**Hand-over note: palletizing robot for an end-of-line integrator**

The customer builds packing lines. He needs a floor-mounted, four-axis palletizing robot arm for one site, where whole layers of bagged goods go from a conveyor to pallets all round the robot. He expects repeat sites, so plan for 30 robots a year.

**Load and motion**
- 1,600 kg at the tool face, gripper included, hanging level in every position.
- Up to 4,800 kg m² about the tool's vertical axis.
- Reach 3,966 mm from the main vertical axis to the tool axis.
- Main turn ±180° at 45°/s; both arm motions 30°/s; tool ±360° at 70°/s.
- Repeatability ±1 mm. Three-shift work.

**Site**
- Parked with its arm upright, it stands under a 3.8 m beam.
- The rigging gear lifts 7,500 kg.
- The plinth is cast. Its twelve M30 anchors lie at (590, 330), (490, 490) and (330, 590) mm from the main axis, repeated at each quarter turn.
- Dusty hall, hosed down: IP65, 0 to 45 °C.
- Supply 380 V three-phase, 15 kVA over a cycle. The control cabinet stands outside the fence.

**Gripper**
- It exists already: twelve M20 screws on a 315 mm circle, a 160 mm pilot and a 20 mm pin.
- It needs a 12 mm air line and a 19-pole signal line at the tool end. Bags and stacks must not snag any line on the way there.

The integrator's fitters do the service, so wearing items must come out without opening gearboxes.

We have the usual machine builder's shop: turning, milling, grinding, gear cutting, plate and sheet work, welding, painting and assembly. Outside suppliers cover castings in all common metals, forgings, extrusions, mouldings, springs, heat treatment, drives and bearings.

**Design reasoning**

**What 1,600 kg at four metres asks**

The payload weighs 15.7 kN. At full reach it tips the turret with 15.7 × 3.966 = 62 kN m, before the arm's own weight. Its inertia about the main axis is 1,600 × 3.966² + 4,800 = 30,000 kg m². These two figures govern the main turn, J1. The lower arm (J2) and forearm (J3) are governed by holding torque.

**Link lengths and the reach**

I take a 1,500 mm lower arm and an 1,800 mm forearm. The shoulder stands 560 mm ahead of J1 and the tool axis 260 mm ahead of the wrist. With the elbow open to 145°, shoulder and wrist are 3,149 mm apart, so the reach is 560 + 3,149 + 260 = 3,969 mm.

Shorter links with a straighter elbow would also reach. But the forearm is driven through a parallelogram with a 900 mm crank, whose lever is 900 × sin 145° = 516 mm. At 165° it would be 233 mm, and the rod force would more than double.

**Keeping the drives low and the load level**

A J3 drive at the elbow would need no rod. Its reducer alone weighs 377 kg, which adds 377 × 9.81 × 1.5 = 5.5 kN m to J2 with the arm level. So J3 sits on the shoulder axis and turns the crank.

A powered wrist could level the load, but that is a fifth axis. Two more parallelograms do it passively. Their pivots must not line up with their links. The rear pivots lie 640 mm behind and 250 mm above shoulder and elbow. Without the 250 mm, that parallelogram would fold flat with the lower arm level; as placed, its lever never falls below 220 mm. The front pivots lie 500 mm ahead and 400 mm up, which leaves 205 mm with the forearm 20° up. There the payload's offset puts 15.7 × 0.26 / 0.205 = 20 kN on the upper link.

**Turning the whole arm**

The J1 reducer could carry the turret on bearings of its own. At its 490 mm carrier diameter they would see about four times the load per millimetre of a 1,000 mm raceway. A crossed-roller slewing ring of that size therefore takes weight and tilt, and the reducer has no main bearings. Two rigid centrings would fight, so the reducer's output and the turntable have 1 mm of play on their pilots and are trued to the ring before tightening.

The middle stays hollow for cables. The motor stands 498 mm off the axis and drives through two idlers. The ratio is 129 × 87/33 = 340, and 45 N m × 340 × 0.8 gives 12.2 kN m. I estimate 2.5 s to full speed with the load far out.

A fixed stop would use up part of the full turn. A steel dog that tips to either side leaves ±181°. A full-speed hit bends it, and it is then replaced with its pin.

**Holding up the lower arm**

Payload and arm ask about 39.2 kN m of J2 with the arm level. That would overload a 28 kN m reducer, so three nested springs pull on a pin 320 mm from the shoulder. Together they give 142 N/mm, and (145 + 247) mm × 142 = 56 kN with the arm level. The worst place is 63° forward: 39.2 × sin 63° − 35.1 kN × 0.28 m = 25.1 kN m.

J3 carries a cast-iron counterweight on the crank, which offsets about 7 kN m. I estimate 26.2 kN m left at the worst place.

Each shoulder axis has two 11 kW motors on one centre gear, at 201 × 87/33 = 530 to 1. At full speed they give 2 × 40 × 530 × 0.8 = 34 kN m, so the reducer's 28 kN m sets the rating. One larger motor would do, but with pairs the same motor serves J1, J2 and J3, five to a robot.

**The tool axis**

One 4 kW motor stands upright on a 219 to 1 reducer that carries the flange. It gives 19 × 219 × 0.8 = 3.3 kN m at 2,000 rpm and 8.55 kN m at peak. At peak, 4,800 kg m² reaches 70°/s in 1.22 × 4,800 / 8,550 = 0.7 s.

**Iron castings for 30 robots a year**

Base, turntable, cheeks, arms, crank, rod and links are sand-cast ductile iron. Welded boxes would need many fitted plates, stress relief and the same machining afterwards. A pattern pays at this volume, and cores give closed sections: 18 mm walls in the lower arm, 16 mm in the forearm. The shapes carry 1.2° of draft and 3 mm of stock on machined faces. The shoulder reducers' bores are finished to H7, within 0.05 mm of their place.

Pins are turned and ground 42CrMo4. They slide into their bearings, so shims or lock nuts can set the preload without force passing through the rollers.

The module 3 gears are 42CrMo4, quenched and tempered, and hobbed last so that no quench distorts them. At 40 N m the pinion's tooth force is 40 / 0.0495 = 808 N on a 32 mm face. With allowances for speed and tooth error I estimate 520 MPa on the flanks, of 750 allowed.

Motor housings are sawn from 6063 extrusions, with one profile per motor size for the main and brake housings; their end plates are cast A356. Plates, hatches, shims and gaskets are laser-cut.

**What is bought**

Reducers, slewing ring, rolling bearings, seals, frameless motor sets, brakes, encoders, connectors and polyurethane buffers are bought. Every motor has a brake.

**Fifteen lines through one hole**

Six motors need a power and an encoder cable each; air, gripper signals and an earth lead make fifteen lines. They rise through a tube with acetal liners of 78 mm bore and twist over 1,300 mm. Half a turn at 30 mm radius lengthens a cable by only 3.4 mm. The wrist's lines run inside both arms, and stand in a free bow at the elbow. The shoulder motors' cables part at sockets on the cheeks, so the twisting harness is changed with the gearboxes shut.

**Buffers at the ends of travel**

A buffer takes 6.4 J/cm³ over half its thickness. J2's forward buffer, 115 × 84 × 110 mm, takes 6.8 kJ, of 6.7 kJ that arrive. The elbow's pairs take 8.1 kJ shut and 6.9 kJ wide, of 7.6 and 6.7. Polyurethane varies by more than these margins with batch and temperature, and a bottomed buffer jolts arm and load. J2's and the elbow's buffers must grow, to sizes from crush tests at 0 and 45 °C, at some cost in travel; but the elbow must still open to 145°, or the reach is lost.

**Building and servicing it**

1. Build motors, balancer and wrist on the bench.
2. Bolt the ring to the base, true the J1 reducer's output to it and bolt that down. Lower the turntable on, true it and bolt it to the ring.
3. Add the J1 gears, cheeks and balancer bracket.
4. Hoist in the lower arm with its balancer, then the J2 drive, the crank with its rod, and the J3 drive.
5. Pin forearm, wrist and levelling links; add the counterweight and J1 motor.
6. Fit the connector box, draw in the harness and set each axis's zero with a gauge in two reamed holes.

Pivots, ring and gear rooms have grease nipples.

**Check against the brief**

- Payload 1,600 kg: not shown yet. J2 and J3 hold 25.1 and 26.2 kN m of 28, but on estimated weights, and J3 has only 6% in hand before the rotary feedthrough is added at the tool. Both are to be worked out from the final weights; if J3 passes 28, its counterweight must grow. Strength and life are to be tested.
- Level load: met by the links through the working range.
- Reach 3,966 mm: met, 3,969.
- Speeds: met; the motors turn at 2,551 to 2,650 rpm, of 3,000 allowed.
- Turn ±180°: met, stops at ±181°. Tool ±360°: met, limited by the controller only.
- Tool inertia 4,800 kg m²: met by estimate, 0.7 s to speed if the motor holds its peak torque that far.
- Repeatability ±1 mm: to be tested. The J1 spur gears' play gives about 0.2 mm at full reach.
- Parked height 3.8 m: 3,388 mm from the robot's foot, so met if the plinth takes no more than 412 mm of the height under the beam. The customer must still tell us its height.
- Lifting limit 7,500 kg: met by estimate. The pieces add up to about 6,710 kg, which I state as the robot's mass. That leaves 790 kg.
- Anchors and gripper pattern: met, with twelve 33 mm holes at the given places, and twelve M20 threads on 315 mm, a 160 mm pilot and a 20 mm pin hole.
- Air and signals: met as far as the wrist's far wall, by a 12 mm union and a 19-pole socket. Lines that can't snag: not shown at shoulder, elbow and wrist, where they cross in the open between the cheeks or ears; missed beyond the far wall, where the gripper's own leads hang in a loop. A rotary feedthrough for air and signals must go round the tool flange, with guards over the lines from the wall down to it and across all three joints; the extra weight on J3 is to be worked out.
- IP65, 0 to 45 °C and three-shift life: to be tested.
- Supply: 380 V met, as the motors are wound for it. 15 kVA is to be tested on the customer's cycle, as a shoulder pair alone can draw more for a moment.
- Service without opening gearboxes: met for the harness, pivot grease and buffers; missed for a whole motor, whose removal opens its gear room or reducer. Pinions and J4's input need bearings and seals of their own, so that a motor comes off a closed gear room; the covers get deeper.

The weak spots are the thin margins of J2's buffers and the wide elbow stop, J1's slow start at full reach, and gears without hardened flanks.

I haven't yet drawn the larger buffers, the rotary feedthrough with its guards or the sealed pinions into the model that follows. All three hold up its release.

design.py (build123d, millimetres) builds the pieces and their assembly, and ends with product, the parts list, where each made piece names the folder of its shop programs. Part 1 of 5:

FILE: design.py
"""Four-axis palletizing robot, 1,600 kg payload, 3,966 mm reach.

x points along the forearm, y across the arm, z up. Each link has its origin on its own pivot.
A casting is its skin less its cored rooms; the machined features follow, and are listed in CUTS for the programs.
"""

from collections import defaultdict, namedtuple
from functools import cache
from math import acos, atan2, cos, degrees, hypot, pi, radians, sin, tan
from types import SimpleNamespace as Sizes

from build123d import *


# ---------------------------------------------------------------- linkage
SHOULDER_X, SHOULDER_Z = 560, 1420
LOWER_ARM, FOREARM, CRANK = 1500, 1800, 900
REAR_X, REAR_Z = -640, 250  # rear levelling pivots, from shoulder and elbow
FRONT_X, FRONT_Z = 500, 400  # front levelling pivots, from elbow and wrist pivot
J4_X, TOOL_Z = 260, -435  # tool face, from the wrist pivot
J2_RANGE, J3_RANGE = (-90, 50), (-115, 20)

# Planes across the arm
ROD_Y, BALANCER_Y, UPPER_LINK_Y, BELL_Y, REAR_LINK_Y = -185, 230, 244, 311, 378
OUTPUT_Y, CHEEK_Y, REDUCER_Y, COVER_Y = 370, 415, 470, 610
FOREARM_HALF, TIP_HALF = 165, 110

# ---------------------------------------------------------------- shop sizes
STOCK = 3  # on machined faces of castings
DRAFT = 1.2
LEAD = 1  # lead-in of bores, and the break on the rims of bosses
BREAK, CAST_BREAK = 0.5, STOCK + 2  # on the mouths of open holes; and in the pattern, where the facing cut leaves 2 of it
SLIP = 0.04  # play of pilots, off the shaft
CLOSE_SLIP = 0.02  # of ground spigots, h6, and of the pivot pins' journals, g6
TRUING = 1  # play round the pilot of a piece that is trued before it is screwed down
SHRINK_FIT = 0.03
BEARING_FIT, SMALL_FIT = 0.02, 0.012  # m6 on shafts and N7 in housings; k5 or m5, and M6, on the fast shafts
FLOAT, WHEEL_FLOAT = 0.3, 0.8  # end play of a shaft between its ball bearings, and of the centre wheels, whose bearings sit in three pieces
SUPPORT_FLOAT = 1.5  # end play of the bearing between crank and lower arm, which the two reducers place
PIN_SHIM, J1_SHIM = 0.5, 1  # shims are chosen at assembly, in steps of 0.05
NIPPLE, GREASE_WAY = Sizes(m=10, pitch=1, stem=5.5, thread=8), 14  # DIN 71412, and the way through a pin
ZERO_PIN = (8, 15)  # each axis has two reamed holes that take one gauge at its zero: diameter and depth
WASHER = {6: (6.4, 12), 8: (8.4, 16)}  # ISO 7089
GASKET_STOP = 1.6  # the washers in a gasket's holes, which stop it at a fifth of squeeze
PITCH = {3: 0.5, 4: 0.7, 6: 1, 8: 1.25, 10: 1.5, 12: 1.75, 16: 2, 20: 2.5, 24: 3}
TAP_DRILL = {3: 2.5, 4: 3.3, 6: 5, 8: 6.8, 10: 8.5, 12: 10.2, 16: 14, 20: 17.5, 24: 21}
CLEARANCE = {3: 3.4, 4: 4.5, 6: 6.6, 8: 9, 10: 11, 12: 13.5, 16: 17.5, 20: 22, 24: 25}
HEAD = {3: 5.5, 4: 7, 6: 10, 8: 13, 10: 16, 12: 18, 16: 24, 20: 30, 24: 36}  # ISO 4762
KEY_SIZE = {3: 2.5, 4: 3, 6: 5, 8: 6, 10: 8, 12: 10, 16: 14, 20: 17, 24: 19}
COUNTERBORE = {6: 11, 8: 15, 10: 18, 12: 20, 16: 26, 20: 33}
SPOT_DEPTH = 2  # of the bare, flat seats for screw heads in a cast skin
SEAL_LEAD, SEAL_CONE = {60: 56.1, 70: 66.1, 80: 75.5, 100: 95, 120: 114.5}, 25  # DIN 3760: where the cone before a seal's land begins, and its angle
CONTACT_WASHER = (6.1, 12, 1.2)  # NF E 25-511, under each earth screw
CORD, GROOVE_W, GROOVE_DEPTH = 5, 6.8, 4  # O-rings
RV_RING, J1_RING, MOTOR_RING, J4_RING = 555, 520, 155, 100  # their bores

# ---------------------------------------------------------------- base
FOOT_HALF, FOOT_FLAT, FOOT_TOP, FOOT_RELIEF = 655, 400, 55, 4
ANCHOR_SQUARE, ANCHOR_SIDE, ANCHOR_CORNER, ANCHOR_HOLE = 1180, 330, 490, 33  # for M30 anchors
CONE_R, CONE_TOP_R, CONE_TOP, DRUM_R, BASE_TOP, BASE_WALL = 620, 526, 228, 493, 575, 16
DECK_Z, DECK_T, WELL_R = 447, 42, 432
WELL_DRAINS = Sizes(d=16, r=390, angles=(60, 300))
DUCT_X, DUCT_HALF, DUCT_TOP = -625, 175, 245
DUCT_WINDOW = (0, 135, 200, 130)  # y, z, width, height
DUCT_SCREWS = [(y, z) for y in (-140, 140) for z in (60, 210)]
HOIST_RINGS = (1120, 840)  # four M24 threads in the foot, by which the robot is lifted
DRAIN_ANGLE, DRAIN_Z, DRAIN_R = 120, 330, 72  # the J1 reducer's grease outlet, in the drum and under the reducer

# ---------------------------------------------------------------- J1
RING = Sizes(bore=880, race=1000, outside=1122, height=82, step=10, inner_r=461, outer_r=539, bolts=24, first=11.5, nipples=4, first_nipple=52.5, nipple_z=41, jacks=4, first_jack=7.5)
TABLE_Z = BASE_TOP + RING.height
J1_RV = Sizes(outside=610, carrier=490, length=TABLE_Z - DECK_Z, pilot=200, spigot=504, output_r=205, outputs=12, case_r=280, ratio=129)
J1_CASE_ANGLES = [a for a in range(10, 360, 20) if a not in (70, 230, 250, 270, 290)]
MODULE, PINION_TEETH, IDLER_TEETH, WHEEL_TEETH, FACE_WIDTH, BACKLASH = 3, 33, 53, 87, 32, 0.15
TWIN = MODULE * (PINION_TEETH + WHEEL_TEETH) / 2  # shoulder motors, from the axis
IDLER_1 = MODULE * (WHEEL_TEETH + IDLER_TEETH) / 2
IDLER_2 = IDLER_1 + MODULE * IDLER_TEETH
J1_MOTOR_R = IDLER_2 + MODULE * (IDLER_TEETH + PINION_TEETH) / 2
J1_MOTOR_ANGLE, J1_MOTOR_Z = 251, 1025
ROOM_FLOOR, GEAR_Z, ROOM_TOP, ROOM_WALL = 708, 715, 765, 36
ROOM_R, ROOM_END_R = 145, 78
J1_COVER_T, J1_COVER_TOP = 25, 805
J1_COVER_SCREWS = [(x, s * y) for x, y in ((-118, 118), (20, 166), (180, 144), (330, 124), (470, 132)) for s in (1, -1)]
J1_COVER_DOWELS = [(-167, 0), (255, 134)]
TUBE_D, TUBE_BORE, TUBE_Z, TUBE_TOP, SLEEVE_D = 100, 86, 500, 815, 125
TUBE_SEAL = (TUBE_D, 125, 12)
LINER = Sizes(bore=78, length=30, flange=98, flange_t=6, lower_flange=126, screw_r=54, screws=3)
DOG = Sizes(r=355, side=66, thick=60, length=265, pivot_z=385, lean=18, lip_z=470, play=2, pin=25, pin_l=190)  # J1's stop: it falls over to either side, so that it leaves a full turn
DOG_LUG = Sizes(inner=325, outer=395, z=590, tip=25, root=46)  # under the turntable, half a turn from the dog

# ---------------------------------------------------------------- turret
DISC_R, DISC_Z, SKIRT_R, SKIRT_Z, FLOOR_Z, LIP_Z, RIM_R, RIM_Z, RIBS = 612, 694, 588, 570, 697, 715, 585, 760, 24
SEAT_R, SEAT_Z, SEAT_X, SEAT_Y, SEAT_T = 572, 890, 65, 245, 52
APRON_R, APRON_Z, APRON_HALF = 705, 1020, 215
APRON_RIB = Sizes(y=190, half=12, x=456, knee=945, top=1010)  # two of them close the apron's sides up to the hubs
FLOOR_DRAINS = Sizes(d=18, length=125, angles=(-4, 11, 161))  # through the rim, between the ring's screws
TABLE_HATCH_R = 370
ZERO_LUG_ANGLE, ZERO_LUG_R, ZERO_LUG_Z = -22, 645, 545
FOOT_SCREWS = [(x, 290) for x in (215, 295, 375, 450)] + [(x, 372) for x in (135, 215, 295, 375)]
REAR_FOOT_SCREWS = [(x, 385) for x in (-330, -200, -70)]
LEG_TIES, TIE_LENGTH, TIE_SUNK = [(110, y) for y in (455, 495, 535)], 580, 30  # down the near leg's rear wall, which the load lifts
FOOT_DOWELS = [(175, 331), (412, 331)]
CHEEK_FOOT_T, TOE_R = 50, 20  # the foot, and its fillet to the leg
HUB_R, HUB_ROOM_R, LEG_Y, LEG_TOP = 415, 378, 590, 48
LEG_WALL, LEG_HEAD, LEG_WINDOWS = 22, 80, [(-400, -295, -479, -405), (-457, -407, -200, -130)]  # the closed near leg: its top under the ties, and the windows for its core
COVER_SCREW_R, COVER_SCREWS = 396, 12
COVER_STEPS = [(410, 30), (288, 52), (188, 72)]  # radius and height of the rings
COVER_H = COVER_STEPS[-1][1]
COVER_DOWELS = (90, 240)
CABLE_DROP, CABLE_HOLE = 146, 56  # the holes pass a power plug
CHEEK_SOCKETS = Sizes(r=351, angles=(-136, -125, -114, -103), seat=60)  # where the harness unplugs: power and signals of the rear motor, then of the front one
# The stops. A buffer takes 6.4 J/cm3 over half its thickness, at 33 MPa. At full speed and load, and with what gravity adds over that stroke,
# J2 brings 6.7 kJ forward and 5.4 kJ backward, and J3 3.6 kJ. Their buffers take 6.8 and 5.5 kJ, within the reducers' peak torque.
STOP = Sizes(r=351, inner=310, outer=408, half_angle=31, pad_y=413, screw_angle=2.9, dowel_angle=8.5, dowel=25, dowel_l=100, solid=70, overrun=1)
BUFFER_SEAT, BUFFER_SCREWS = 10, 80
BUFFER = Sizes(name="Stop buffer", length=115, width=68, thick=110)
FRONT_BUFFER = Sizes(name="J2 front buffer", length=115, width=84, thick=BUFFER.thick)
J2_BLOCK = Sizes(name="J2 stop block", height=70, buffer=BUFFER)
J2_FRONT_BLOCK = Sizes(name="J2 front stop block", height=86, buffer=FRONT_BUFFER)
J3_BLOCK = Sizes(name="J3 stop block", height=116, buffer=BUFFER)
STRIKER = Sizes(r=412, half_angle=11, arm_angle=83, crank_angle=135)
BRACKET_Z = ROOM_TOP
BRACKET_SCREWS = [(x, y) for x in (-545, -480, -340) for y in (-100, 40)]
BRACKET_DOWELS = [(-410, -100), (-410, 40)]

# ---------------------------------------------------------------- shoulder and wrist reducers
RV = Sizes(outside=660, spigot=580, carrier=500, length=210, pilot=300, output_r=215, outputs=18, case_r=311, cases=20, plate=10, plate_r=330, wheel_z=228, input=40, ratio=201)
J4_RV = Sizes(outside=376, spigot=318, carrier=286, neck=220, seat_z=-225, motor_z=-150, flange=120, output_z=-390, pilot=160, output_r=112, outputs=12, case_r=173, cases=16, ratio=219)
ARM_HUB_R, ARM_NEAR_Y = 240, -195
CRANK_FACE_Y, CRANK_T = -280, 62
WEIGHT_SCREWS = [(x, z) for x in (-545, -1060) for z in (-110, -10)] + [(-660, -110), (-1060, 90)]
WEIGHT_DOWELS = [(-600, -55), (-1105, -60)]
TOOL = Sizes(outside=385, thick=45, circle=315, threads=12, pilot=160, pin=20, dowel=12)

# ---------------------------------------------------------------- bearings: bore, outside, width
B6205, B6206, B6208, B6212, B6830, B61856 = (25, 52, 15), (30, 62, 16), (40, 80, 18), (60, 110, 22), (150, 190, 20), (280, 350, 33)
T32010, T32014, T32020, S22212 = (50, 80, 20), (70, 110, 25), (100, 150, 32), (60, 110, 28)
CAGE, CAGE_ROOM = 2, 6  # a tapered roller bearing's cage stands out behind its cup, and wants room there

# ---------------------------------------------------------------- pivots
GAP = 5  # between an ear and the eye beside it
LINK = Sizes(bearing=T32010, shoulder=73, seal=(60, 80, 8), ear=60, eye=64, flange=100, flange_t=14, screw=8, screw_r=40, screws=4, nut=(70, 11, 1.5), cap=124, cap_t=12, cap_r=52, caps=4)
FORK = Sizes(bearing=T32014, shoulder=100, seal=(80, 110, 10), ear=50, eye=80, flange=120, flange_t=14, screw=8, screw_r=50, screws=6, nut=(92, 12, 2), cap=144, cap_t=14, cap_r=63, caps=4, end_cap=(100, 10))
ELBOW = Sizes(bearing=T32020, shoulder=137, seal=(120, 150, 12), ear=61, eye=100, flange=180, flange_t=20, screw=12, screw_r=76, screws=8, nut=(130, 18, 2), cap=204, cap_t=16, cap_r=90, caps=6, end_cap=(140, 15))
SWIVEL = Sizes(**{**vars(FORK), "bearing": S22212, "seal": (70, 110, 10)})  # the trunnions: spherical rollers don't push their supports apart
ROD_PIN = Sizes(spigot=60, thread=55, nut=(75, 11, 2), proud=1, cross_hole=5, nipple_sunk=24)  # the drive rod's through pins
FORK_HALF = FORK.eye / 2 + GAP + FORK.ear
ELBOW_HALF = FOREARM_HALF + GAP + ELBOW.ear
WRIST_HALF = TIP_HALF + GAP + FORK.ear
LINK_EYE_R = 66

# ---------------------------------------------------------------- arms: place along the link, two sides, near and far face
ARM_WALL, FOREARM_WALL = 18, 16
LOWER_ARM_ROWS = [
    (100, -150, 205, -186, 326), (215, -88, 186, -184, 324), (330, -52, 174, -180, 316), (450, -38, 169, -172, 294),
    (565, -34, 168, -164, 256), (680, -34, 168, -158, 216), (800, -34, 168, -157, 189), (915, -34, 168, -167, 182),
    (1035, -34, 168, -192, 196), (1150, -36, 168, -216, 216), (1270, -52, 167, -226, 226), (1385, -102, 160, -226, 226),
    (LOWER_ARM, -141, 141, -226, 226)]
FOREARM_ROWS = [
    (-CRANK, -90, 78, -276, -94), (-690, -84, 98, -276, -94), (-230, -21, 240, -160, 160), (-110, -12, 256, -160, 160),
    (318, -25, 256, -160, 160), (350, 11, 229, -150, 150), (640, 9, 194, -138, 138), (1130, -35, 135, -117, 117),
    (1400, -60, 102, -106, 106), (1680, -88, 66, -106, 106), (FOREARM, -70, 62, -106, 106)]
WINDOW = (180, 162, 112, 96)  # in the forearm's near side: x, z, width, height
WINDOW_FRAME = Sizes(width=32, y=-128)  # the wall is doubled round it, inside
HATCH = Sizes(length=150, width=130, thick=4, opening=(96, 76), screws=(126, 106))
# The elbow's stops: the inside angle at each, and the place on the forearm's belly that meets each of its two buffers.
# They take 8.1 and 6.9 kJ; full speed and the falling load bring 7.6 and 6.7.
SHUT_STOP = Sizes(angle=29, x=258, y=125, turn=0, buffer=Sizes(name="Elbow buffer", length=120, width=66, thick=80))
WIDE_STOP = Sizes(angle=155, x=-226, y=102, turn=90, buffer=Sizes(name="Elbow rear buffer", length=120, width=75, thick=60))
BELLY = -25
BELLY_PADS = [(194, 318), (-268, -184)]  # from and to, along the forearm
BELLY_RIBS = [(186, 345, 18), (288, 322, 52), (-272, -178, 12), (-239, -213, 85)]  # inside, from wall to wall: from, to, and their tops
CABLE_SLOT = Sizes(end=290, half=55, nose=14)  # in the belly, so that no edge meets the lines when the elbow shuts
ARM_OUTLET = Sizes(x=-8, front=95, half=42, clamp_z=1175)  # the lines' way out of the lower arm, with their clamp on its rear wall
FOREARM_LINE, FOREARM_CLAMP_X = 95, 262  # their height in the forearm, and the clamp that holds them there
ARM_HATCHES, ARM_HATCH_X, FOREARM_HATCH = (745, 915), -44, (965, -40)

# ---------------------------------------------------------------- balancer
TRUNNION_X, TRUNNION_Z, BALANCER_TILT, PIN_R = -450, 1402, 7, 320  # trunnion and pin
BARREL = Sizes(r=212, rim=222, wall=13, rear=-480, front=340, nose=400, half=230, pilot=384, screw_r=206, screws=8)
# Three nested springs of alternate hand, 142 N/mm together: 17 kN at dead centre, and 56 kN with the lower arm level, at 490, 550 and 600 MPa
SPRING_FREE, SPRING_FITTED = 850, 705
SPRING, MIDDLE_SPRING, INNER_SPRING = Sizes(wire=37, outside=346, coils=9), Sizes(wire=27, outside=244, coils=12), Sizes(wire=21, outside=174, coils=17.5)
SPRING_RIB, INNER_RIB, RIB_H = (134, 124), (64, 54), 30  # the first centres the two larger springs, the second the inner one: outer and inner radius
ROD_D, ROD_PILOT, ROD_FLATS, EYE_SHANK = 60, 12, 55, 140
ROD_SOCKET = ROD_D + 0.1  # the chromed bar keeps its stock size
PISTON_T, PISTON_HUB, PISTON_HOLLOW = 36, 420, 345
GUIDE_LENGTH, GUIDE_FLOOR = 400, 19  # the bar in the cap, on which the piston slides
PIN_OFFSET = (SHOULDER_X - TRUNNION_X) * sin(radians(BALANCER_TILT)) + (SHOULDER_Z - TRUNNION_Z) * cos(radians(BALANCER_TILT))
BALANCER_LENGTH = (hypot(SHOULDER_X - TRUNNION_X, SHOULDER_Z - TRUNNION_Z) ** 2 - PIN_OFFSET**2) ** 0.5 - (PIN_R**2 - PIN_OFFSET**2) ** 0.5
PIN_X = TRUNNION_X + BALANCER_LENGTH * cos(radians(BALANCER_TILT)) - SHOULDER_X
PIN_Z = TRUNNION_Z - BALANCER_LENGTH * sin(radians(BALANCER_TILT)) - SHOULDER_Z
ROD_LENGTH = 576
PISTON_X = BALANCER_LENGTH - EYE_SHANK - ROD_LENGTH + 2 * ROD_PILOT - PISTON_HUB

# ---------------------------------------------------------------- motors: z runs from the mounting face to the rear, insides
LARGE = Sizes(
    name="Large motor", rating="11 kW, 68 N m at stall, 40 N m at 2650 rpm, 3000 rpm at most", side=215, corner=132, circle=235, bolt=12, pilot=200, flange=28, housing=190, shield=20, rear=175, lid=10,
    dome=(130, 15), stator=190, stack=140, rotor=140, seat=50, shaft=35, shaft_end=-52, key=(10, 8, 36), front=B6208, back=B6206, seal=(40, 62, 8),
    brake=(140, 32), lead_r=82, tie=(96, 58), tie_m=8, tie_l=410, sockets=[(0, 266), (0, 398)], grams=(11400, 5900, 3000))
SMALL = Sizes(
    name="Small motor", rating="4 kW, 19 N m at 2000 rpm, 3000 rpm at most", side=160, corner=100, circle=185, bolt=10, pilot=130, flange=22, housing=148, shield=18, rear=70, lid=7,
    dome=(100, 65), stator=140, stack=95, rotor=90, seat=36, shaft=24, shaft_end=-45, key=(8, 7, 32), front=B6206, back=B6205, seal=(30, 47, 7),
    brake=(96, 32), lead_r=59, tie=(70, 40), tie_m=6, tie_l=260, sockets=[(22, 225), (-22, 225)], grams=(5600, 3700, 1400))
LARGE_ROTOR = Sizes(rim=9, web=12, hub=6)  # 20 poles on a ring, which a web joins to the hub
SPIGOT, SHAFT_SHOULDER, BRAKE_SHAFT, BRAKE_KEY, ENCODER = 4, -6, 24, (8, 7, 18), Sizes(d=58, h=26, shaft=14, screw_r=36)
M40_PLUG, M23_PLUG = Sizes(base=40, axis=32, d=46, reach=95), Sizes(base=26, axis=24, d=27, reach=58)  # axis: off the motor's side; reach: toward the flange
TIE_ROOM = 2.5  # round the tie screws, in holes that stay as extruded

# ---------------------------------------------------------------- connector box
BOX = Sizes(rear=-847, step_x=-685, step_z=364, top=455, bottom=4, half=190, sheet=4, frame_x=-812, frame=6, gasket=2, panel=6, breather_x=-768, brushed=0.3)
PANEL_SCREWS = [(y, z) for y in (-168, 168) for z in (28, 163, 297, 432)] + [(0, 28), (0, 432)]
POWER_INLET = Sizes(at=(80, 135), flange=(90, 165), collar=(88, 128), cutout=(82, 120), screws=(70, 148), m=6)  # size 48B
SIGNAL_INLET = Sizes(at=(-90, 135), flange=(43, 140), collar=(41, 118), cutout=(36, 113), screws=(32, 130), m=4)  # size 24B
TOOL_INLETS = [(-20, 175), (-20, 125)]  # air and signals for the gripper
ENTRY = Sizes(z=135, cutout=(112, 65), outside=(147, 86), thick=17, screws=(130, 60), pitch=21)  # the split frame that grips the cables
PANEL_EARTH, BASE_EARTH, EARTH_HOLE, EARTH_PITCH = (0, 250), (122, 135), 24, 26  # each earth lead has a screw of its own
EARTH_BAR = Sizes(length=150, width=16, thick=10, z=290, ways=4, screws=130)  # on the box's front wall
BOARD = Sizes(length=110, width=80, thick=1.6, holes=(100, 70), z=335, spacer=12)
BOARD_PLUG_Y, CELL_YS, CELL_PEGS, PEG_HOLE = -30, (22, -2), 16.95, 3.2  # the holders of two cells of size 2/3 A

# ---------------------------------------------------------------- harness
POWER_CABLE, SIGNAL_CABLE, AIR_HOSE, TOOL_CABLE, EARTH_LEAD = 14, 8, 12, 10, 5
CABLE_PAIRS = [(POWER_CABLE, SIGNAL_CABLE)] * 6 + [(AIR_HOSE, TOOL_CABLE)]
PAIR_STEPS, BUNDLE_R = (0, 1, -1, 2, -2, 3, -3), 30  # each pair's place round the J1 tube, in sevenths of a turn from the rear
INLET_LANES, DUCT_LANES = range(180, 80, -18), range(205, 20, -13)  # the heights of the pairs on the inlets, and of the cables under the deck
BUNDLE_CLAMP = Sizes(depth=128, width=150, thick=40, z=880, screws=116)
ANGLE_BAR = Sizes(foot=50, leg=100, wall=6, screw_x=26, screws=(-40, 0, 40))
ARM_CLAMP = Sizes(length=30, width=72, height=80, middle=58, pitch=20, screws=54, seat=8)  # for the four lines to the wrist
WRIST_SLACK = [(1250, 65, 14), (1530, -65, 4), (1700, 0, -2)]  # the lines lie in an S in the forearm, 48 longer than straight
WRIST_CLAMP, TOOL_OUTLETS = (100, -155), [(155, -122), (155, -72)]

UP, DOWN, NEAR, FAR, AHEAD, BEHIND = (0, 0, 1), (0, 0, -1), (0, -1, 0), (0, 1, 0), (1, 0, 0), (-1, 0, 0)
ON_FLOOR = (Align.CENTER, Align.CENTER, Align.MIN)
HANGING = (Align.CENTER, Align.CENTER, Align.MAX)
Eye = namedtuple("Eye", "x y r")  # a full round in an outline; the other entries are corners with their radius
CUTS = []


# ================================================================ places
def at(x=0, y=0, z=0, way=UP):
    """A place on a face whose outward normal is way."""
    across = {FAR: (-1, 0, 0), AHEAD: (0, 1, 0), BEHIND: (0, -1, 0)}.get(way, (1, 0, 0))
    return Location(Plane((x, y, z), across, way))


def lift(place, z):
    return place * Pos(0, 0, z)


def flip(place):
    return place * Rot(180, 0, 0)


def around(place, radius, count, first=0):
    return [place * Rot(0, 0, first + 360 * k / count) * Pos(radius, 0) for k in range(count)]


def grid(place, length, width):
    return [place * Pos(i * length / 2, j * width / 2) for i in (-1, 1) for j in (-1, 1)]


def polar(radius, angle):
    return radius * cos(radians(angle)), radius * sin(radians(angle))


def side(sign):
    return FAR if sign > 0 else NEAR


def radial(r, angle, z):
    """A place on a drum about z."""
    return Rot(0, 0, angle) * at(r, 0, z, AHEAD)


def spoke(r, angle, y):
    """A place on a hub about y; the angle runs from ahead to above."""
    return Rot(0, -angle, 0) * at(r, y, 0, AHEAD)


def pair(place, pitch):
    return [place * Pos(0, s * pitch / 2) for s in (-1, 1)]


# ================================================================ outlines
def tangents(circles):
    """For each circle of an outline, the direction of the outward normal of the straight that leaves it."""
    pairs = zip(circles, circles[1:] + circles[:1])
    return [atan2(b[1] - a[1], b[0] - a[0]) - acos((a[2] - b[2]) / hypot(b[0] - a[0], b[1] - a[1])) for a, b in pairs]


def rounds(outline):
    """The circles that an anticlockwise outline runs round; hollow corners have a negative radius."""
    normals, circles = tangents([c if isinstance(c, Eye) else (c[0], c[1], 0) for c in outline]), []
    for corner, before, after in zip(outline, normals[-1:] + normals, normals):
        if isinstance(corner, Eye):
            circles.append(tuple(corner))
        else:
            r = corner[2] if sin(after - before) > 0 else -corner[2]
            inset = r / (1 + cos(after - before))
            circles.append((corner[0] - inset * (cos(before) + cos(after)), corner[1] - inset * (sin(before) + sin(after)), r))
    return circles


def contour(outline, grow=0):
    """The wire of an outline, moved outward by grow."""
    if len(outline) == 1:
        return Wire([Edge.make_circle(outline[0].r + grow, Plane(outline[0][:2]))])
    circles, edges = rounds(outline), []
    normals = tangents(circles)

    def point(circle, angle):
        return circle[0] + (circle[2] + grow) * cos(angle), circle[1] + (circle[2] + grow) * sin(angle)

    for circle, following, before, after in zip(circles, circles[1:] + circles[:1], normals[-1:] + normals, normals):
        sweep = (after - before) % (2 * pi) - (2 * pi if circle[2] < 0 else 0)
        if circle[2] + grow:
            edges.append(Edge.make_three_point_arc(point(circle, before), point(circle, before + sweep / 2), point(circle, after)))
        edges.append(Edge.make_line(point(circle, after), point(following, after)))
    return Wire(edges)


def oblong(x0, x1, y0, y1, r):
    return [(x0, y0, r), (x1, y0, r), (x1, y1, r), (x0, y1, r)]


def centred(length, width, r):
    return oblong(-length / 2, length / 2, -width / 2, width / 2, r)


def level(axis, value):
    """The sketch plane across an axis: x and z across Y, x and y across Z, y and z across X."""
    return {"X": Plane.YZ.offset(value), "Y": Plane.XZ.offset(-value), "Z": Plane.XY.offset(value)}[axis]


def drafted(outline, widest, *ends, axis="Y", edge=0, draft=DRAFT, grow=0):
    """An outline drawn from its widest plane to one or two ends, with draft and rounded end edges."""
    planes = sorted({widest, *ends})
    body = Solid.make_loft([level(axis, v) * contour(outline, grow - abs(v - widest) * tan(radians(draft))) for v in planes], ruled=True)
    if edge:
        k = "XYZ".index(axis)
        caps = [f for f in body.faces() for v in ends if abs(tuple(f.center())[k] - v) < 1e-4]
        body = body.fillet(edge, [e for f in caps for e in f.edges()])
    return body


def prism(outline, start, end, axis="Y", edge=0, grow=0):
    return drafted(outline, start, end, axis=axis, edge=edge, draft=0, grow=grow)


def revolved(corners, arc=360):
    """A body of revolution about z from corners (r, z), or (r, z, fillet)."""
    corners = [(*c, 0)[:3] for c in corners]
    if sum(a[0] * b[1] - b[0] * a[1] for a, b in zip(corners, corners[1:] + corners[:1])) < 0:
        corners.reverse()
    return Solid.revolve(Plane.XZ * Face(contour(corners)), arc, Axis.Z)


def drum(r, z0, z1):
    return Solid.make_cylinder(r, z1 - z0, Plane.XY.offset(z0))


def box_section(plane, a0, a1, y0, y1, r, parting):
    """A rounded box section whose two flanks lean in from the parting."""
    lean0, lean1 = (abs(y - parting) * tan(radians(DRAFT)) for y in (y0, y1))
    corners = [(y0, a0 + lean0, r), (parting, a0, 0), (y1, a0 + lean1, r), (y1, a1 - lean1, r), (parting, a1, 0), (y0, a1 - lean0, r)]
    return plane * contour(corners)


# ================================================================ machined features
def machine(kind, places, tool, **sizes):
    """Cuts a feature at each place, and lists it."""
    places = places if isinstance(places, list) else [places]
    CUTS.extend(Sizes(kind=kind, place=place, **sizes) for place in places)
    add([tool.moved(place) for place in places], mode=Mode.SUBTRACT, clean=False)


def round_face(places, d, inner=0, stock=STOCK, boss=False):
    """A flat ring. With boss, its inner edge is the side of a pilot."""
    tool = revolved([(inner / 2, 0), (d / 2, 0), (d / 2, stock + 1), (inner / 2, stock + 1)])
    machine("round face", places, tool, d=d, inner=inner, stock=stock, boss=boss)


def flat_face(places, length, width, stock=STOCK):
    machine("flat face", places, prism(centred(length, width, 10), 0, stock + 1, "Z"), length=length, width=width, stock=stock)


def band(outline, outer, inner, z0, z1):
    return prism(outline, z0, z1, "Z", grow=outer).cut(prism(outline, z0 - 1, z1 + 1, "Z", grow=inner)).solid()


def rim_face(place, outline, outer, inner):
    machine("rim face", place, band(outline, outer, inner, 0, STOCK + 1), outline=outline, outer=outer, inner=inner, stock=STOCK)


def cord_groove(places, outline, offset, depth=GROOVE_DEPTH):
    tool = band(outline, offset + GROOVE_W / 2, offset - GROOVE_W / 2, -depth, 0.5)
    machine("groove", places, tool, outline=outline, offset=offset, depth=depth, width=GROOVE_W)


def bore(places, d, depth, cored=0, seat=False, lead=LEAD):
    """A flat-bottomed bore, opened from a cored hole or from solid. A seat takes a bearing or a pin."""
    mouth = [(d / 2, -lead), (d / 2 + lead, 0), (d / 2 + lead, 0.5)] if lead else [(d / 2, 0.5)]
    machine("bore", places, revolved([(0, -depth), (d / 2, -depth), *mouth, (0, 0.5)]), d=d, depth=depth, cored=cored, seat=seat, lead=lead)


def broken_rim(places, r, height):
    """Breaks the edge of a boss that is faced off this far above its widest plane."""
    r -= height * tan(radians(DRAFT))
    machine("rim", places, revolved([(r - LEAD - 0.5, 0.5), (r + 1, -LEAD - 1), (r + 1, 0.5)]), d=2 * r, depth=0, lead=LEAD)


def broken_mouth(places, d):
    """Breaks the edge of a hole that is there."""
    tool = revolved([(0, -LEAD - 1), (d / 2 - 1, -LEAD - 1), (d / 2 + LEAD + 3, 3), (0, 3)])
    machine("bore", places, tool, d=d, depth=0, cored=d, seat=False, lead=LEAD)


def drill_shape(*steps, lead=0):
    """Steps (diameter, depth) that end in a drill's point."""
    mouth = steps[0][0] / 2 + lead
    corners, top = ([(0, 0.5), (mouth, 0.5), (mouth, 0)], -lead) if lead else ([(0, 0.5)], 0.5)
    for d, depth in steps:
        corners, top = corners + [(d / 2, top), (d / 2, -depth)], -depth
    return revolved(corners + [(0, top - d / 2 / tan(radians(59)))])


def drilled(places, d, depth, lead=0):
    machine("hole", places, drill_shape((d, depth), lead=lead), d=d, depth=depth, lead=lead)


def screw_holes(places, m, depth, sunk=0, lead=0):
    """Clearance holes for cap screws, with counterbores if they are sunk."""
    drilled(places, CLEARANCE[m], depth + 1)
    if sunk:
        bore(places, COUNTERBORE[m], sunk, cored=CLEARANCE[m], lead=lead)


def faced_holes(places, m, wall):
    """Clearance holes through a wall, with a flat seat for the screw's head in the cast skin at their far end."""
    screw_holes(places, m, wall)
    machine("spot face", places, drum(COUNTERBORE[m] / 2, -wall - 0.5, SPOT_DEPTH - wall), d=COUNTERBORE[m], hole=CLEARANCE[m], depth=wall - SPOT_DEPTH)


def tapped(places, m, depth, through=False, fine=None, hole=0, lead=0):
    pitch, d = (fine, m - fine) if fine else (PITCH[m], TAP_DRILL[m])
    depth += 2.5 * pitch * through
    hole = max(hole, depth + 2 * pitch)
    machine("thread", places, drill_shape((m, depth), (d, hole), lead=lead), m=m, pitch=pitch, d=d, thread=depth, depth=hole, through=through, lead=lead)


def grease_port(places, hole=0):
    """The thread for a nipple."""
    tapped(places, NIPPLE.m, NIPPLE.thread, fine=NIPPLE.pitch, hole=hole)


def gland_thread(places, wall):
    tapped(places, 20, min(wall, 18), through=wall <= 18, fine=1.5, hole=wall + 1)


def reamed(places, d, depth, lead=0):
    machine("reamed", places, drill_shape((d, depth), lead=lead), d=d, depth=depth, lead=lead)


def key_seat(d, z, key):
    """DIN 6885 seat on the +x side of a shaft."""
    width, height, length = key
    depth = height / 2 + 1 if width > 8 else 4
    with BuildPart() as tool:
        with BuildSketch(Plane.XY.offset(-depth)):
            SlotOverall(length, width, rotation=90)
        extrude(amount=depth + 1)
    machine("key seat", at(d / 2, 0, z, AHEAD), tool.solid(), width=width, length=length, depth=depth)


def keyway(d, z0, z1, key):
    """DIN 6885 keyway on the +x side of a bore."""
    reach = d / 2 + 3.3
    machine("keyway", at(), prism(oblong(0, reach, -key[0] / 2, key[0] / 2, 0), z0, z1, "Z"), width=key[0], reach=reach, z0=z0, z1=z1)


def chamfer_of(d, tag, edge):
    """How far a step's edge is cut back, and how steeply. A seal's land begins with a long cone."""
    return ((d - SEAL_LEAD[round(d)]) / 2, tan(radians(SEAL_CONE))) if tag == ["seal"] else (edge, 1)


def step_corners(steps, z, inside, edge):
    """The corners (r, z) of steps (diameter, to z), with the sharp edges chamfered."""
    corners, out = [], 1 if inside else -1
    for k, (d, end, *tag) in enumerate(steps):
        free = [not 0 <= j < len(steps) or (steps[j][0] - d) * out > 2.5 * edge for j in (k - 1, k + 1)]
        back, slope = chamfer_of(d, tag, edge)
        corners += [(d / 2 + out * back, z), (d / 2, z + back / slope)] if free[0] else [(d / 2, z)]
        corners += [(d / 2, end - back / slope), (d / 2 + out * back, end)] if free[1] else [(d / 2, end)]
        z = end
    return [c for k, c in enumerate(corners) if not k or c != corners[k - 1]]


def turned(start, outside, inside=(), inside_start=None, edge=0.8):
    """A turned blank along z. Steps are (diameter, to z), then "fit" if it is ground, "seal" if a lip also runs on it, or the pitch of a thread. A bore may stop short of either end."""
    end = outside[-1][1]
    inside_start = start if inside_start is None else inside_start
    hollow = step_corners(inside, inside_start, True, edge) if inside else []
    if hollow and inside_start > start:
        hollow[:2] = [(0, start), (0, inside_start), (inside[0][0] / 2, inside_start)]
    if hollow and inside[-1][1] < end:
        hollow[-2:] = [(inside[-1][0] / 2, inside[-1][1]), (0, inside[-1][1]), (0, end)]
    CUTS.append(Sizes(kind="turned", start=start, end=end, outside=list(outside), inside=list(inside), inside_start=inside_start, edge=edge))
    with BuildPart() as blank:
        with BuildSketch(Plane.XZ):
            Polygon(*step_corners(outside, start, False, edge), *(hollow[::-1] or [(0, end), (0, start)]), align=None)
        revolve(axis=Axis.Z)
    add(blank.part)


def tip_d(teeth):
    return MODULE * (teeth + 2)


def gear_teeth(teeth, z0, z1):
    """Involute teeth, 20 degrees, with a gap on +x."""
    pitch_r = MODULE * teeth / 2
    base_r, root_r = pitch_r * cos(radians(20)), pitch_r - 1.25 * MODULE

    def flank(r, sign):
        roll = acos(base_r / r)
        half = pi / 2 / teeth + BACKLASH / 2 / pitch_r + tan(roll) - roll - tan(radians(20)) + radians(20)
        return polar(r, sign * degrees(half))

    radii = [root_r + MODULE * k for k in (0.35, 0.7, 1.25, 1.8, 2.4)]
    with BuildPart() as gaps:
        with BuildSketch(Plane.XY.offset(z0)):
            with BuildLine():
                for sign in (1, -1):
                    Spline(*[flank(r, sign) for r in radii])
                    TangentArc((root_r, sign * 0.2 * MODULE), flank(radii[0], sign), tangent=(0, sign))
                Line((root_r, -0.2 * MODULE), (root_r, 0.2 * MODULE))
                Line(flank(radii[-1], 1), flank(radii[-1], -1))
            make_face()
        extrude(amount=z1 - z0)
    CUTS.append(Sizes(kind="teeth", teeth=teeth, z0=z0, z1=z1))
    add([gaps.solid().rotate(Axis.Z, 360 * k / teeth) for k in range(teeth)], mode=Mode.SUBTRACT, clean=False)


def cored_hole(d, place, depth, above=STOCK + 25):
    """The core for a bore of this finished size, with its print."""
    return Solid.make_cylinder(d / 2 - STOCK, depth + above, Plane(lift(place, -depth)))


def boss(x, z, r, widest, *ends, edge=0):
    return drafted([Eye(x, z, r)], widest, *ends, edge=edge)


def cast(skin, cores):
    """The raw casting."""
    add(skin, clean=False)
    for core in cores:
        add(core, mode=Mode.SUBTRACT, clean=False)


# ================================================================ pivots
def seat_depth(pivot):
    return pivot.seal[2] + 1 + pivot.bearing[2]


def eye_core(pivot, x, y, z, width, capped=False):
    return cored_hole(pivot.end_cap[0] if capped else pivot.shoulder, at(x, y + width / 2, z, FAR), width + STOCK + 25)


def eye_seats(pivot, x, y, z, width, d, capped=False):
    """Both faces of an eye, each with the seat of a tapered roller bearing and its seal. The rib between them is bored to clear the cages.
    In a hollow link, an end cap closes the seat behind the bearing."""
    faces = [at(x, y + s * width / 2, z, side(s)) for s in (-1, 1)]
    floors, cored = [lift(face, -seat_depth(pivot)) for face in faces], (pivot.end_cap[0] if capped else pivot.shoulder) - 2 * STOCK
    round_face(faces, d, cored - 8)
    bore(faces, pivot.bearing[1] - BEARING_FIT, seat_depth(pivot), cored=cored, seat=True)
    if capped:
        bore(floors, pivot.end_cap[0], CAGE_ROOM + pivot.end_cap[1], cored=cored, lead=0.5)
    else:
        bore(floors[1], pivot.shoulder, width - 2 * seat_depth(pivot) + 1, cored=cored, lead=0)


def ear_core(pivot, place, above=STOCK + 25):
    return cored_hole(pivot.seal[0], place, pivot.ear + GAP + 20, above)


def pin_screws(pivot, place):
    return around(place, pivot.screw_r, pivot.screws, 180 / pivot.screws)


def ear_seat(pivot, place, d, stock=STOCK, flanged=True):
    """The face and bore that take a pin, and the threads for its flange."""
    round_face(place, d, pivot.seal[0] - 14, stock)
    bore(place, pivot.seal[0], pivot.ear + 1, cored=pivot.seal[0] - 2 * STOCK, seat=True)
    if flanged:
        tapped(pin_screws(pivot, place), pivot.screw, 2.2 * pivot.screw)


def cap_screws(pivot, place):
    return around(place, pivot.cap_r, pivot.caps, 180 / pivot.caps)


# ================================================================ hatches and stops
def hatch_seat(places, thread=11, length=HATCH.length + 14):
    flat_face(places, length, HATCH.width + 14, STOCK + 1)
    tapped([p for place in places for p in grid(place, *HATCH.screws)], 6, thread)


def hatch_core(place, corner=20):
    return place * prism(centred(*HATCH.opening, corner), -50, 30, "Z")


def earth_boss(place, twin=False):
    """Left standing in a core, for one screw or two; place is on its face."""
    outline = [Eye(0, s * EARTH_PITCH / 2, 19) for s in (-1, 1)] if twin else [Eye(0, 0, 22)]
    return place * drafted(outline, -20, 0, axis="Z", draft=10, edge=3)


def sector(inner, outer, angle, half, corner):
    return [(*polar(r, angle + s * half), corner) for r, s in ((inner, -1), (outer, -1), (outer, 1), (inner, 1))]


def striker(angle, widest, *ends):
    """A sector on a hub, whose flanks meet the buffers."""
    return drafted(sector(ARM_HUB_R - 15, STRIKER.r, angle, STRIKER.half_angle, 8), widest, *ends, edge=5)


def striker_pocket(inner, angle, mouth, floor):
    return drafted(sector(inner, STRIKER.r - 32, angle, STRIKER.half_angle / 2, 14), mouth, floor, edge=8, draft=2)


def striker_rim(angle, widest, y):
    return spoke(STRIKER.r * cos(radians(STRIKER.half_angle)) - abs(y - widest) * tan(radians(DRAFT)), angle, y)


# ================================================================ base
DUCT_FACE = at(DUCT_X, 0, 0, BEHIND)
ANCHORS = [at(0, 0, FOOT_TOP) * Rot(0, 0, a) * Pos(x, y) for a in range(0, 360, 90)
           for x, y in ((ANCHOR_SQUARE / 2, ANCHOR_SIDE), (ANCHOR_CORNER, ANCHOR_CORNER), (ANCHOR_SIDE, ANCHOR_SQUARE / 2))]

DOG_PIVOT = at(DOG.r, 0, DOG.pivot_z, AHEAD)


def on_drum(angle, z):
    """The drum is 7 wider at its foot."""
    top = BASE_TOP + 6 + STOCK
    return radial(DRUM_R + 7 * (top - z) / (top - CONE_TOP - 17), angle, z)


def base_skin():
    a, b, notch = FOOT_HALF, FOOT_FLAT, DUCT_HALF + 30
    foot = [(a, -b, 80), (a, b, 80), (b, a, 80), (-b, a, 80), (-a, b, 80), (-a, notch + 45, 20), (-610, notch, 20),
            (-610, -notch, 20), (-a, -notch - 45, 20), (-a, -b, 80), (-b, -a, 80), (b, -a, 80)]
    pad = [(645, 265, 15), (645, 395, 60), (395, 645, 60), (265, 645, 15), (265, 560, 15), (560, 265, 15)]
    top = BASE_TOP + 6 + STOCK
    with BuildPart() as skin:
        add(drafted(foot, FOOT_RELIEF, FOOT_TOP, axis="Z", edge=6))
        add(revolved([(0, 30), (CONE_R + 1, 30), (CONE_R, FOOT_TOP + 6, 12), (CONE_TOP_R, CONE_TOP, 20), (DRUM_R + 7, CONE_TOP + 17, 14), (DRUM_R, top), (0, top)]))
        add(drafted(oblong(DUCT_X - STOCK - 5, -400, -DUCT_HALF, DUCT_HALF, 20), FOOT_RELIEF, DUCT_TOP, axis="Z", edge=8))
        add(drafted(oblong(-160, 140, -642, 642, 25), 30, 190, axis="Z", edge=12))
        with PolarLocations(0, 4):
            add(drafted(pad, FOOT_RELIEF + 1, -STOCK, axis="Z", draft=10))
    return skin.solid()


def base_cores():
    """The room under the deck with its ribs, the well for the reducer, and the socket of the stop dog."""
    inner, under, top = DRUM_R + 3 - BASE_WALL, DECK_Z - DECK_T, BASE_TOP + 6 + STOCK
    y, z, width, height = DUCT_WINDOW
    with BuildPart() as room:
        add(revolved([(0, -40), (603, -40), (604, FOOT_TOP, 15), (CONE_TOP_R - 12, CONE_TOP - 10, 15), (inner + 5, CONE_TOP + 6, 20), (inner, under + 16, 15),
                      (285, under + 16, 10), (265, under, 10), (J1_RV.pilot / 2 - STOCK, under), (J1_RV.pilot / 2 - STOCK, DECK_Z + STOCK), (255, DECK_Z + STOCK),
                      (265, DECK_Z - 6, 6), (inner, DECK_Z - 6, 15), (inner - 2, BASE_TOP - 48, 12), (WELL_R, BASE_TOP - 48, 8), (WELL_R, top + 40), (0, top + 40)]))
        add(prism(oblong(-138, 118, -620, 620, 15), -20, 168, "Z"))
        add(prism(oblong(y - width / 2, y + width / 2, z - height / 2, z + height / 2, 25), DUCT_X - 50, -450, "X"))
        add(prism(oblong(-598, -430, -DUCT_HALF + 22, DUCT_HALF - 22, 15), -20, DUCT_TOP - 22, "Z"))
        for angle in range(30, 360, 60):
            rib = prism([(125, under + 20, 0), (125, under - 30, 0), (inner + 12, 270, 0), (inner + 12, under + 20, 0)], -8, 8)
            add(rib.rotate(Axis.Z, angle), mode=Mode.SUBTRACT)
        block = [(-55, DOG.pivot_z - 60, 15), (55, DOG.pivot_z - 60, 15), (100, DOG.pivot_z + 25, 15), (100, DOG.lip_z + 6, 8), (-100, DOG.lip_z + 6, 8), (-100, DOG.pivot_z + 25, 15)]
        add(prism(block, DOG.r - 55, DRUM_R, "X"), mode=Mode.SUBTRACT)
        for z0, z1 in ((DOG.pivot_z - 80, under + 16), (DECK_Z - 6, DOG.lip_z + 20)):
            add(prism(oblong(DOG.r + 55, inner - 4, -66, 66, 12), z0, z1, "Z"))
        half = DOG.side / 2
        lip = (DOG.lip_z - DOG.pivot_z) * tan(radians(DOG.lean)) + half / cos(radians(DOG.lean))
        socket = [Eye(0, DOG.pivot_z, half + DOG.play), (lip, DOG.lip_z, 0), (lip + 15, DOG.lip_z + 15, 0), (-lip - 15, DOG.lip_z + 15, 0), (-lip, DOG.lip_z, 0)]
        add(prism(socket, DOG.r - DOG.thick / 2 - DOG.play, DOG.r + DOG.thick / 2 + DOG.play, "X"))
    return [room.solid()]


@cache
def make_base():
    with BuildPart() as base:
        cast(base_skin(), base_cores())
        flat_face(around(at(way=DOWN), 665, 4, 45), 190, 580)
        round_face(at(z=BASE_TOP + 6), RING.bore + 20, 2 * WELL_R - 10)
        round_face(at(z=BASE_TOP), 2 * DRUM_R + 20, RING.bore - 0.1, 6 + STOCK, boss=True)
        tapped(around(at(z=BASE_TOP), RING.inner_r, RING.bolts), 20, 34)
        round_face(at(z=DECK_Z), 540, J1_RV.pilot - 14)
        bore(at(z=DECK_Z), J1_RV.pilot + TRUING, 12, cored=J1_RV.pilot - 2 * STOCK)
        tapped(around(at(z=DECK_Z), J1_RV.output_r, J1_RV.outputs, 15), 20, DECK_T, through=True)
        drilled([at(*polar(WELL_DRAINS.r, a), DECK_Z - 6) for a in WELL_DRAINS.angles], WELL_DRAINS.d, 21)
        drilled(at(DOG.r, 0, DOG.pivot_z - 60, DOWN), 10, 28)  # drains the dog's socket
        drilled(ANCHORS, ANCHOR_HOLE, FOOT_TOP + 2, LEAD)
        flat_face(DUCT_FACE * Pos(0, DUCT_TOP / 2), 2 * DUCT_HALF + 30, DUCT_TOP + 20, STOCK + 5)
        tapped([at(DUCT_X, y, z, BEHIND) for y, z in DUCT_SCREWS], 8, 16)
        tapped(at(DUCT_X, *BASE_EARTH, BEHIND), 6, 11)
        tapped(grid(at(z=FOOT_TOP), *HOIST_RINGS), 24, FOOT_TOP, through=True, lead=LEAD)
        gland_thread(on_drum(DRAIN_ANGLE, DRAIN_Z), 18)
        reamed(on_drum(ZERO_LUG_ANGLE, ZERO_LUG_Z), *ZERO_PIN)
        reamed(on_drum(0, DOG.pivot_z), DOG.pin, DOG.pin_l + 11)
    return base.part


@cache
def make_j1_stop_dog():
    """Origin on its pivot. Struck at full speed and reach, it bends 30 degrees over the socket's lip, clear of the well's rim,
    takes the 12 kJ of turret and drive, and is replaced with its pin."""
    half = DOG.side / 2
    with BuildPart() as dog:
        with BuildSketch():
            add(Face(contour([Eye(0, 0, half), (half, DOG.length, 10), (-half, DOG.length, 10)])))
        extrude(amount=DOG.thick)
        drilled(at(z=DOG.thick), DOG.pin, DOG.thick + 1)
    return dog.part


@cache
def make_dog_pin():
    """Its outer end is pressed into the drum's wall, and has a thread for a puller."""
    with BuildPart() as pin:
        turned(-DOG.pin_l, [(DOG.pin - 0.1, -BASE_WALL), (DOG.pin + 0.04, 0, "fit")])
        tapped(at(), 10, 16)
    return pin.part


# ================================================================ turntable
TRAIN = Rot(0, 0, J1_MOTOR_ANGLE)  # x runs from J1 to its motor
J1_ROOM = [Eye(0, 0, ROOM_R), Eye(J1_MOTOR_R, 0, ROOM_END_R)]
J1_SHAFTS = (IDLER_1, IDLER_2, J1_MOTOR_R)
J1_CASE_HOLES = [at(*polar(J1_RV.case_r, a), FLOOR_Z) for a in J1_CASE_ANGLES]
NEAR_DECK = [(SEAT_X, -620, 8), (620, -620, 8), (620, -SEAT_Y, 8), (170, -SEAT_Y, 30), (SEAT_X, -400, 30)]
FAR_DECK = [(170, SEAT_Y, 30), (620, SEAT_Y, 8), (620, 620, 8), (-520, 620, 8), (-520, 335, 8), (109, 335, 30)]
TABLE_HATCH = at(TABLE_HATCH_R, 0, FLOOR_Z + 6)  # over the stop dog
RING_NIPPLES = [radial(RING.outside / 2, RING.first_nipple + 360 * k / RING.nipples, BASE_TOP + RING.nipple_z) for k in range(RING.nipples)]


def seat_r(z):
    """The drum under the cheeks, with its draft."""
    return SEAT_R + (SEAT_Z - z) * tan(radians(DRAFT))

def turntable_skin():
    raw, top = TABLE_Z - STOCK, SEAT_Z + STOCK
    seat_drum = revolved([(0, FLOOR_Z - 5), *((seat_r(z), z) for z in (FLOOR_Z - 5, top - CAST_BREAK)), (SEAT_R - CAST_BREAK - 1, top + 1), (0, top + 1)])
    with BuildPart() as skin:
        add(revolved([(0, raw), (312, raw), (322, TABLE_Z + 10, 6), (488, TABLE_Z + 10, 6), (498, raw), (558, raw), (559, TABLE_Z - 9), (567, TABLE_Z - 9),
                      (569, SKIRT_Z, 4), (SKIRT_R - 3, SKIRT_Z, 4), (SKIRT_R, DISC_Z - 5), (DISC_R, DISC_Z), (DISC_R - 1, LIP_Z + 6, 8), (RIM_R, RIM_Z, 8),
                      (556, RIM_Z, 4), (554, LIP_Z - 3, 10), (505, LIP_Z - 3, 6), (495, FLOOR_Z), (0, FLOOR_Z)]))
        with PolarLocations(0, RIBS):
            add(Solid.make_loft([level("Z", z) * contour(oblong(575, r, -w, w, 7)) for z, r, w in ((SKIRT_Z + 2, DISC_R - 5, 14), (DISC_Z, DISC_R - 1.5, 30))]))
        add(drafted(oblong(580, ZERO_LUG_R, -30, 30, 10), DISC_Z, 523, 745, axis="Z", edge=5).rotate(Axis.Z, ZERO_LUG_ANGLE))
        lug = [(DOG_LUG.z, 0, DOG_LUG.tip), (TABLE_Z + 11, 3, DOG_LUG.root)]
        add(Solid.make_loft([level("Z", z) * contour(oblong(-DOG_LUG.outer - grow, grow - DOG_LUG.inner, -half, half, 8)) for z, grow, half in lug]))
        add(TABLE_HATCH * drafted(centred(HATCH.length + 4, HATCH.width + 4, 14), -8, STOCK + 1, axis="Z", draft=5))
        for deck in (NEAR_DECK, FAR_DECK):
            add(drafted(deck, FLOOR_Z - 4, top, axis="Z", grow=4.2) & seat_drum)
        front = revolved([(SEAT_R - 24, FLOOR_Z), *((seat_r(z), z) for z in (FLOOR_Z, SEAT_Z - 5)), (SEAT_R - 20, SEAT_Z - 5)])
        add(front & prism(oblong(300, 800, -260, 260, 0), 0, 1100, "Z"))
        apron = revolved([(SEAT_R - 18, SEAT_Z - 20), (SEAT_R - 5, SEAT_Z - 20), (APRON_R, APRON_Z - 4, 0), (APRON_R, APRON_Z + STOCK - CAST_BREAK), (APRON_R - CAST_BREAK, APRON_Z + STOCK),
                          (APRON_R - 46, APRON_Z + STOCK), (SEAT_R - 18, SEAT_Z + 6, 20)])
        add(apron & drafted(oblong(300, 800, -APRON_HALF, APRON_HALF, 20), SEAT_Z - 30, APRON_Z + 10, axis="Z"))
        rib = APRON_RIB
        web = prism([(rib.x - 5, FLOOR_Z - 1, 0), (527, FLOOR_Z - 1, 0), (527, SEAT_Z - 5, 0), (644, rib.top, 0), (SHOULDER_X - 5, rib.top, 20), (rib.x - 5, rib.knee, 0)], -APRON_HALF, APRON_HALF)
        for y in (-rib.y, rib.y):
            add(web & drafted(oblong(rib.x, APRON_R, y - rib.half, y + rib.half, 9), FLOOR_Z - 2, rib.top + 1, axis="Z"))
        add(TRAIN * drafted(J1_ROOM, FLOOR_Z - 1, ROOM_TOP + STOCK, axis="Z", grow=ROOM_WALL + 1))
        for x, y in J1_COVER_SCREWS[-2:]:
            add(TRAIN * drafted([Eye(x, y, 25)], FLOOR_Z - 1, ROOM_TOP + STOCK, axis="Z"))
        add(TRAIN * drafted(J1_ROOM, ROOM_TOP + STOCK + 1, ROOM_FLOOR, axis="Z", edge=5), mode=Mode.SUBTRACT)
        for _, y in BRACKET_DOWELS:
            add(drafted(oblong(-572, -312, y - 24, y + 24, 12), FLOOR_Z - 1, BRACKET_Z + STOCK, axis="Z"))
    return skin.solid()


def turntable_cores():
    """The rooms under both cheek seats, open toward the middle, where they drain."""
    low, high = LIP_Z - 2, SEAT_Z - SEAT_T
    inside = drum(SEAT_R - 25, low, high)
    near = (prism(NEAR_DECK, low - 1, high + 1, "Z", grow=-7) & prism([(90, -600, 0), (600, -600, 0), (600, -270, 0), (185, -270, 20), (90, -408, 20)], low - 1, high + 1, "Z") & inside).solid()
    near = near.fuse(prism(oblong(230, 430, low, high - 12, 25), -290, -200))
    far = prism([(185, 270, 20), (600, 270, 0), (600, 600, 0), (-600, 600, 0), (-600, 310, 0), (60, 310, 0), (60, 360, 0), (123, 360, 20)], low - 1, high + 1, "Z") & inside
    far = far.fuse(prism(oblong(230, 430, low, high - 12, 25), 200, 290))
    return [near.solid(), far.solid(), cored_hole(B6830[1] - 12 + 2 * STOCK, at(z=ROOM_FLOOR), ROOM_FLOOR - TABLE_Z + 30), hatch_core(TABLE_HATCH, 10)]


@cache
def make_turntable():
    under = at(z=TABLE_Z, way=DOWN)
    with BuildPart() as table:
        cast(turntable_skin(), turntable_cores())
        round_face(under, RING.outside + TRUING, 960, 9)
        round_face(under, 634, 165)
        bore(under, J1_RV.spigot, 6, cored=B6830[1] - 12, seat=True)
        tapped(around(under, RING.outer_r, RING.bolts, RING.first), 20, 33)
        drilled([lift(p, SKIRT_R - RING.outside / 2) for p in RING_NIPPLES], 25, 22, 3 * LEAD)  # for the grease gun
        jacks = [radial(SKIRT_R - 2, RING.first_jack + 360 * k / RING.jacks, BASE_TOP + RING.nipple_z) for k in range(RING.jacks)]
        tapped(jacks, 12, 19, through=True, lead=LEAD)  # for the screws that true it on the ring
        drilled([radial(DISC_R, a, FLOOR_Z + FLOOR_DRAINS.d / 2 - 1) for a in FLOOR_DRAINS.angles], FLOOR_DRAINS.d, FLOOR_DRAINS.length, LEAD)
        flat_face(at(680, 0, APRON_Z), 100, 2 * APRON_HALF + 30)
        flat_face(at(300, -408, SEAT_Z), 500, 350)
        flat_face(at(290, 408, SEAT_Z), 520, 350)
        flat_face(at(-215, 452, SEAT_Z), 540, 262)
        tapped([at(x, -y, SEAT_Z) for x, y in FOOT_SCREWS + LEG_TIES] + [at(x, y, SEAT_Z) for x, y in FOOT_SCREWS + REAR_FOOT_SCREWS], 20, 37)
        reamed([at(x, s * y, SEAT_Z) for x, y in FOOT_DOWELS for s in (-1, 1)], 20, 22)
        lid = TRAIN * at(z=ROOM_TOP)
        rim_face(lid, J1_ROOM, ROOM_WALL + 3, -3)
        round_face([lid * Pos(x, y) for x, y in J1_COVER_SCREWS[-2:]], 56)
        cord_groove(lid, J1_ROOM, 8)
        tapped([lid * Pos(x, y) for x, y in J1_COVER_SCREWS], 10, 20)
        reamed([lid * Pos(x, y) for x, y in J1_COVER_DOWELS], 10, 14)
        bore(at(z=ROOM_FLOOR), B6830[1], 11 + B6830[2], cored=B6830[1] - 12, seat=True)
        shafts = [TRAIN * at(x, 0, ROOM_FLOOR) for x in J1_SHAFTS]
        bore(shafts, B6206[1], 4 + B6206[2], seat=True)
        bore([lift(p, -4 - B6206[2]) for p in shafts], B6206[1] - 10, 2, lead=0)
        drilled(around(at(z=ROOM_FLOOR), ROOM_R - 25, 3), GREASE_WAY, ROOM_FLOOR - TABLE_Z)  # from the gears to the reducer
        faced_holes([flip(lift(p, TABLE_Z - FLOOR_Z)) for p in J1_CASE_HOLES], 16, FLOOR_Z - TABLE_Z)
        hatch_seat([TABLE_HATCH], 13)
        reamed(radial(ZERO_LUG_R - 3, ZERO_LUG_ANGLE, ZERO_LUG_Z), ZERO_PIN[0], 62)
        flat_face([at(-442, y, BRACKET_Z) for _, y in BRACKET_DOWELS], 290, 60)
        tapped([at(x, y, BRACKET_Z) for x, y in BRACKET_SCREWS], 20, 37)
        reamed([at(x, y, BRACKET_Z) for x, y in BRACKET_DOWELS], 20, 22)
    return table.part


J1_LID = at(z=ROOM_TOP, way=DOWN)
J1_INLET, J1_VENT = (IDLER_2 - 75, 70), (IDLER_1 - 75, -85)  # for grease
HARNESS_BRACKET, TURRET_EARTHS = at(-BUNDLE_CLAMP.depth / 2, 0, J1_COVER_TOP, FAR), [at(*polar(92, a), J1_COVER_TOP) for a in (-20, 20)]
HARNESS_BRACKET_SCREWS = [at(-BUNDLE_CLAMP.depth / 2 - ANGLE_BAR.screw_x, y, J1_COVER_TOP) for y in ANGLE_BAR.screws]


def motor_screws(motor, place):
    return around(place, motor.circle / 2, 4, 45)


def motor_seat(place, through):
    """Pilot, O-ring groove and threads for a large motor."""
    flat_face(place, LARGE.side + 26, LARGE.side + 26)
    bore(place, LARGE.pilot, SPIGOT + 1, cored=through)
    cord_groove(lift(place, -SPIGOT - 1), [Eye(0, 0, (MOTOR_RING + GROOVE_W) / 2)], 0, GROOVE_DEPTH - 1)
    tapped(motor_screws(LARGE, place), LARGE.bolt, 20)


def j1_cover_skin():
    """In the frame of the gear train."""
    raw, top = ROOM_TOP - STOCK, ROOM_TOP + J1_COVER_T
    with BuildPart() as skin:
        add(drafted(J1_ROOM, raw, top, axis="Z", edge=4, grow=ROOM_WALL))
        for x, y in J1_COVER_SCREWS[-2:]:
            add(drafted([Eye(x, y, 24), Eye(x, 0.7 * y, 30)], raw, top - 0.5, axis="Z", edge=3))
        add(drafted([Eye(0, 0, 112)], top - 5, J1_COVER_TOP + STOCK, axis="Z", draft=10))
        for x in J1_SHAFTS[:2]:
            add(drafted([Eye(x, 0, 48)], top - 5, J1_COVER_TOP - 3, axis="Z", draft=10, edge=4))
        add(drafted([Eye(J1_MOTOR_R, 0, 108)], top - 5, J1_MOTOR_Z - 20, axis="Z"))
        add(Pos(J1_MOTOR_R, 0) * prism(centred(LARGE.side, LARGE.side, 16), J1_MOTOR_Z - 36, J1_MOTOR_Z + STOCK, "Z"))
    return skin.solid()


def j1_cover_cores():
    tower = revolved([(0, ROOM_TOP - 30), (66, ROOM_TOP - 30), (66, ROOM_TOP + 25), (86, ROOM_TOP + 50, 10), (84, J1_MOTOR_Z - 60, 10), (62, J1_MOTOR_Z - 36), (62, J1_MOTOR_Z + 30), (0, J1_MOTOR_Z + 30)])
    return [Pos(J1_MOTOR_R, 0) * tower, cored_hole(TUBE_D + 12, at(z=J1_COVER_TOP), 70)]
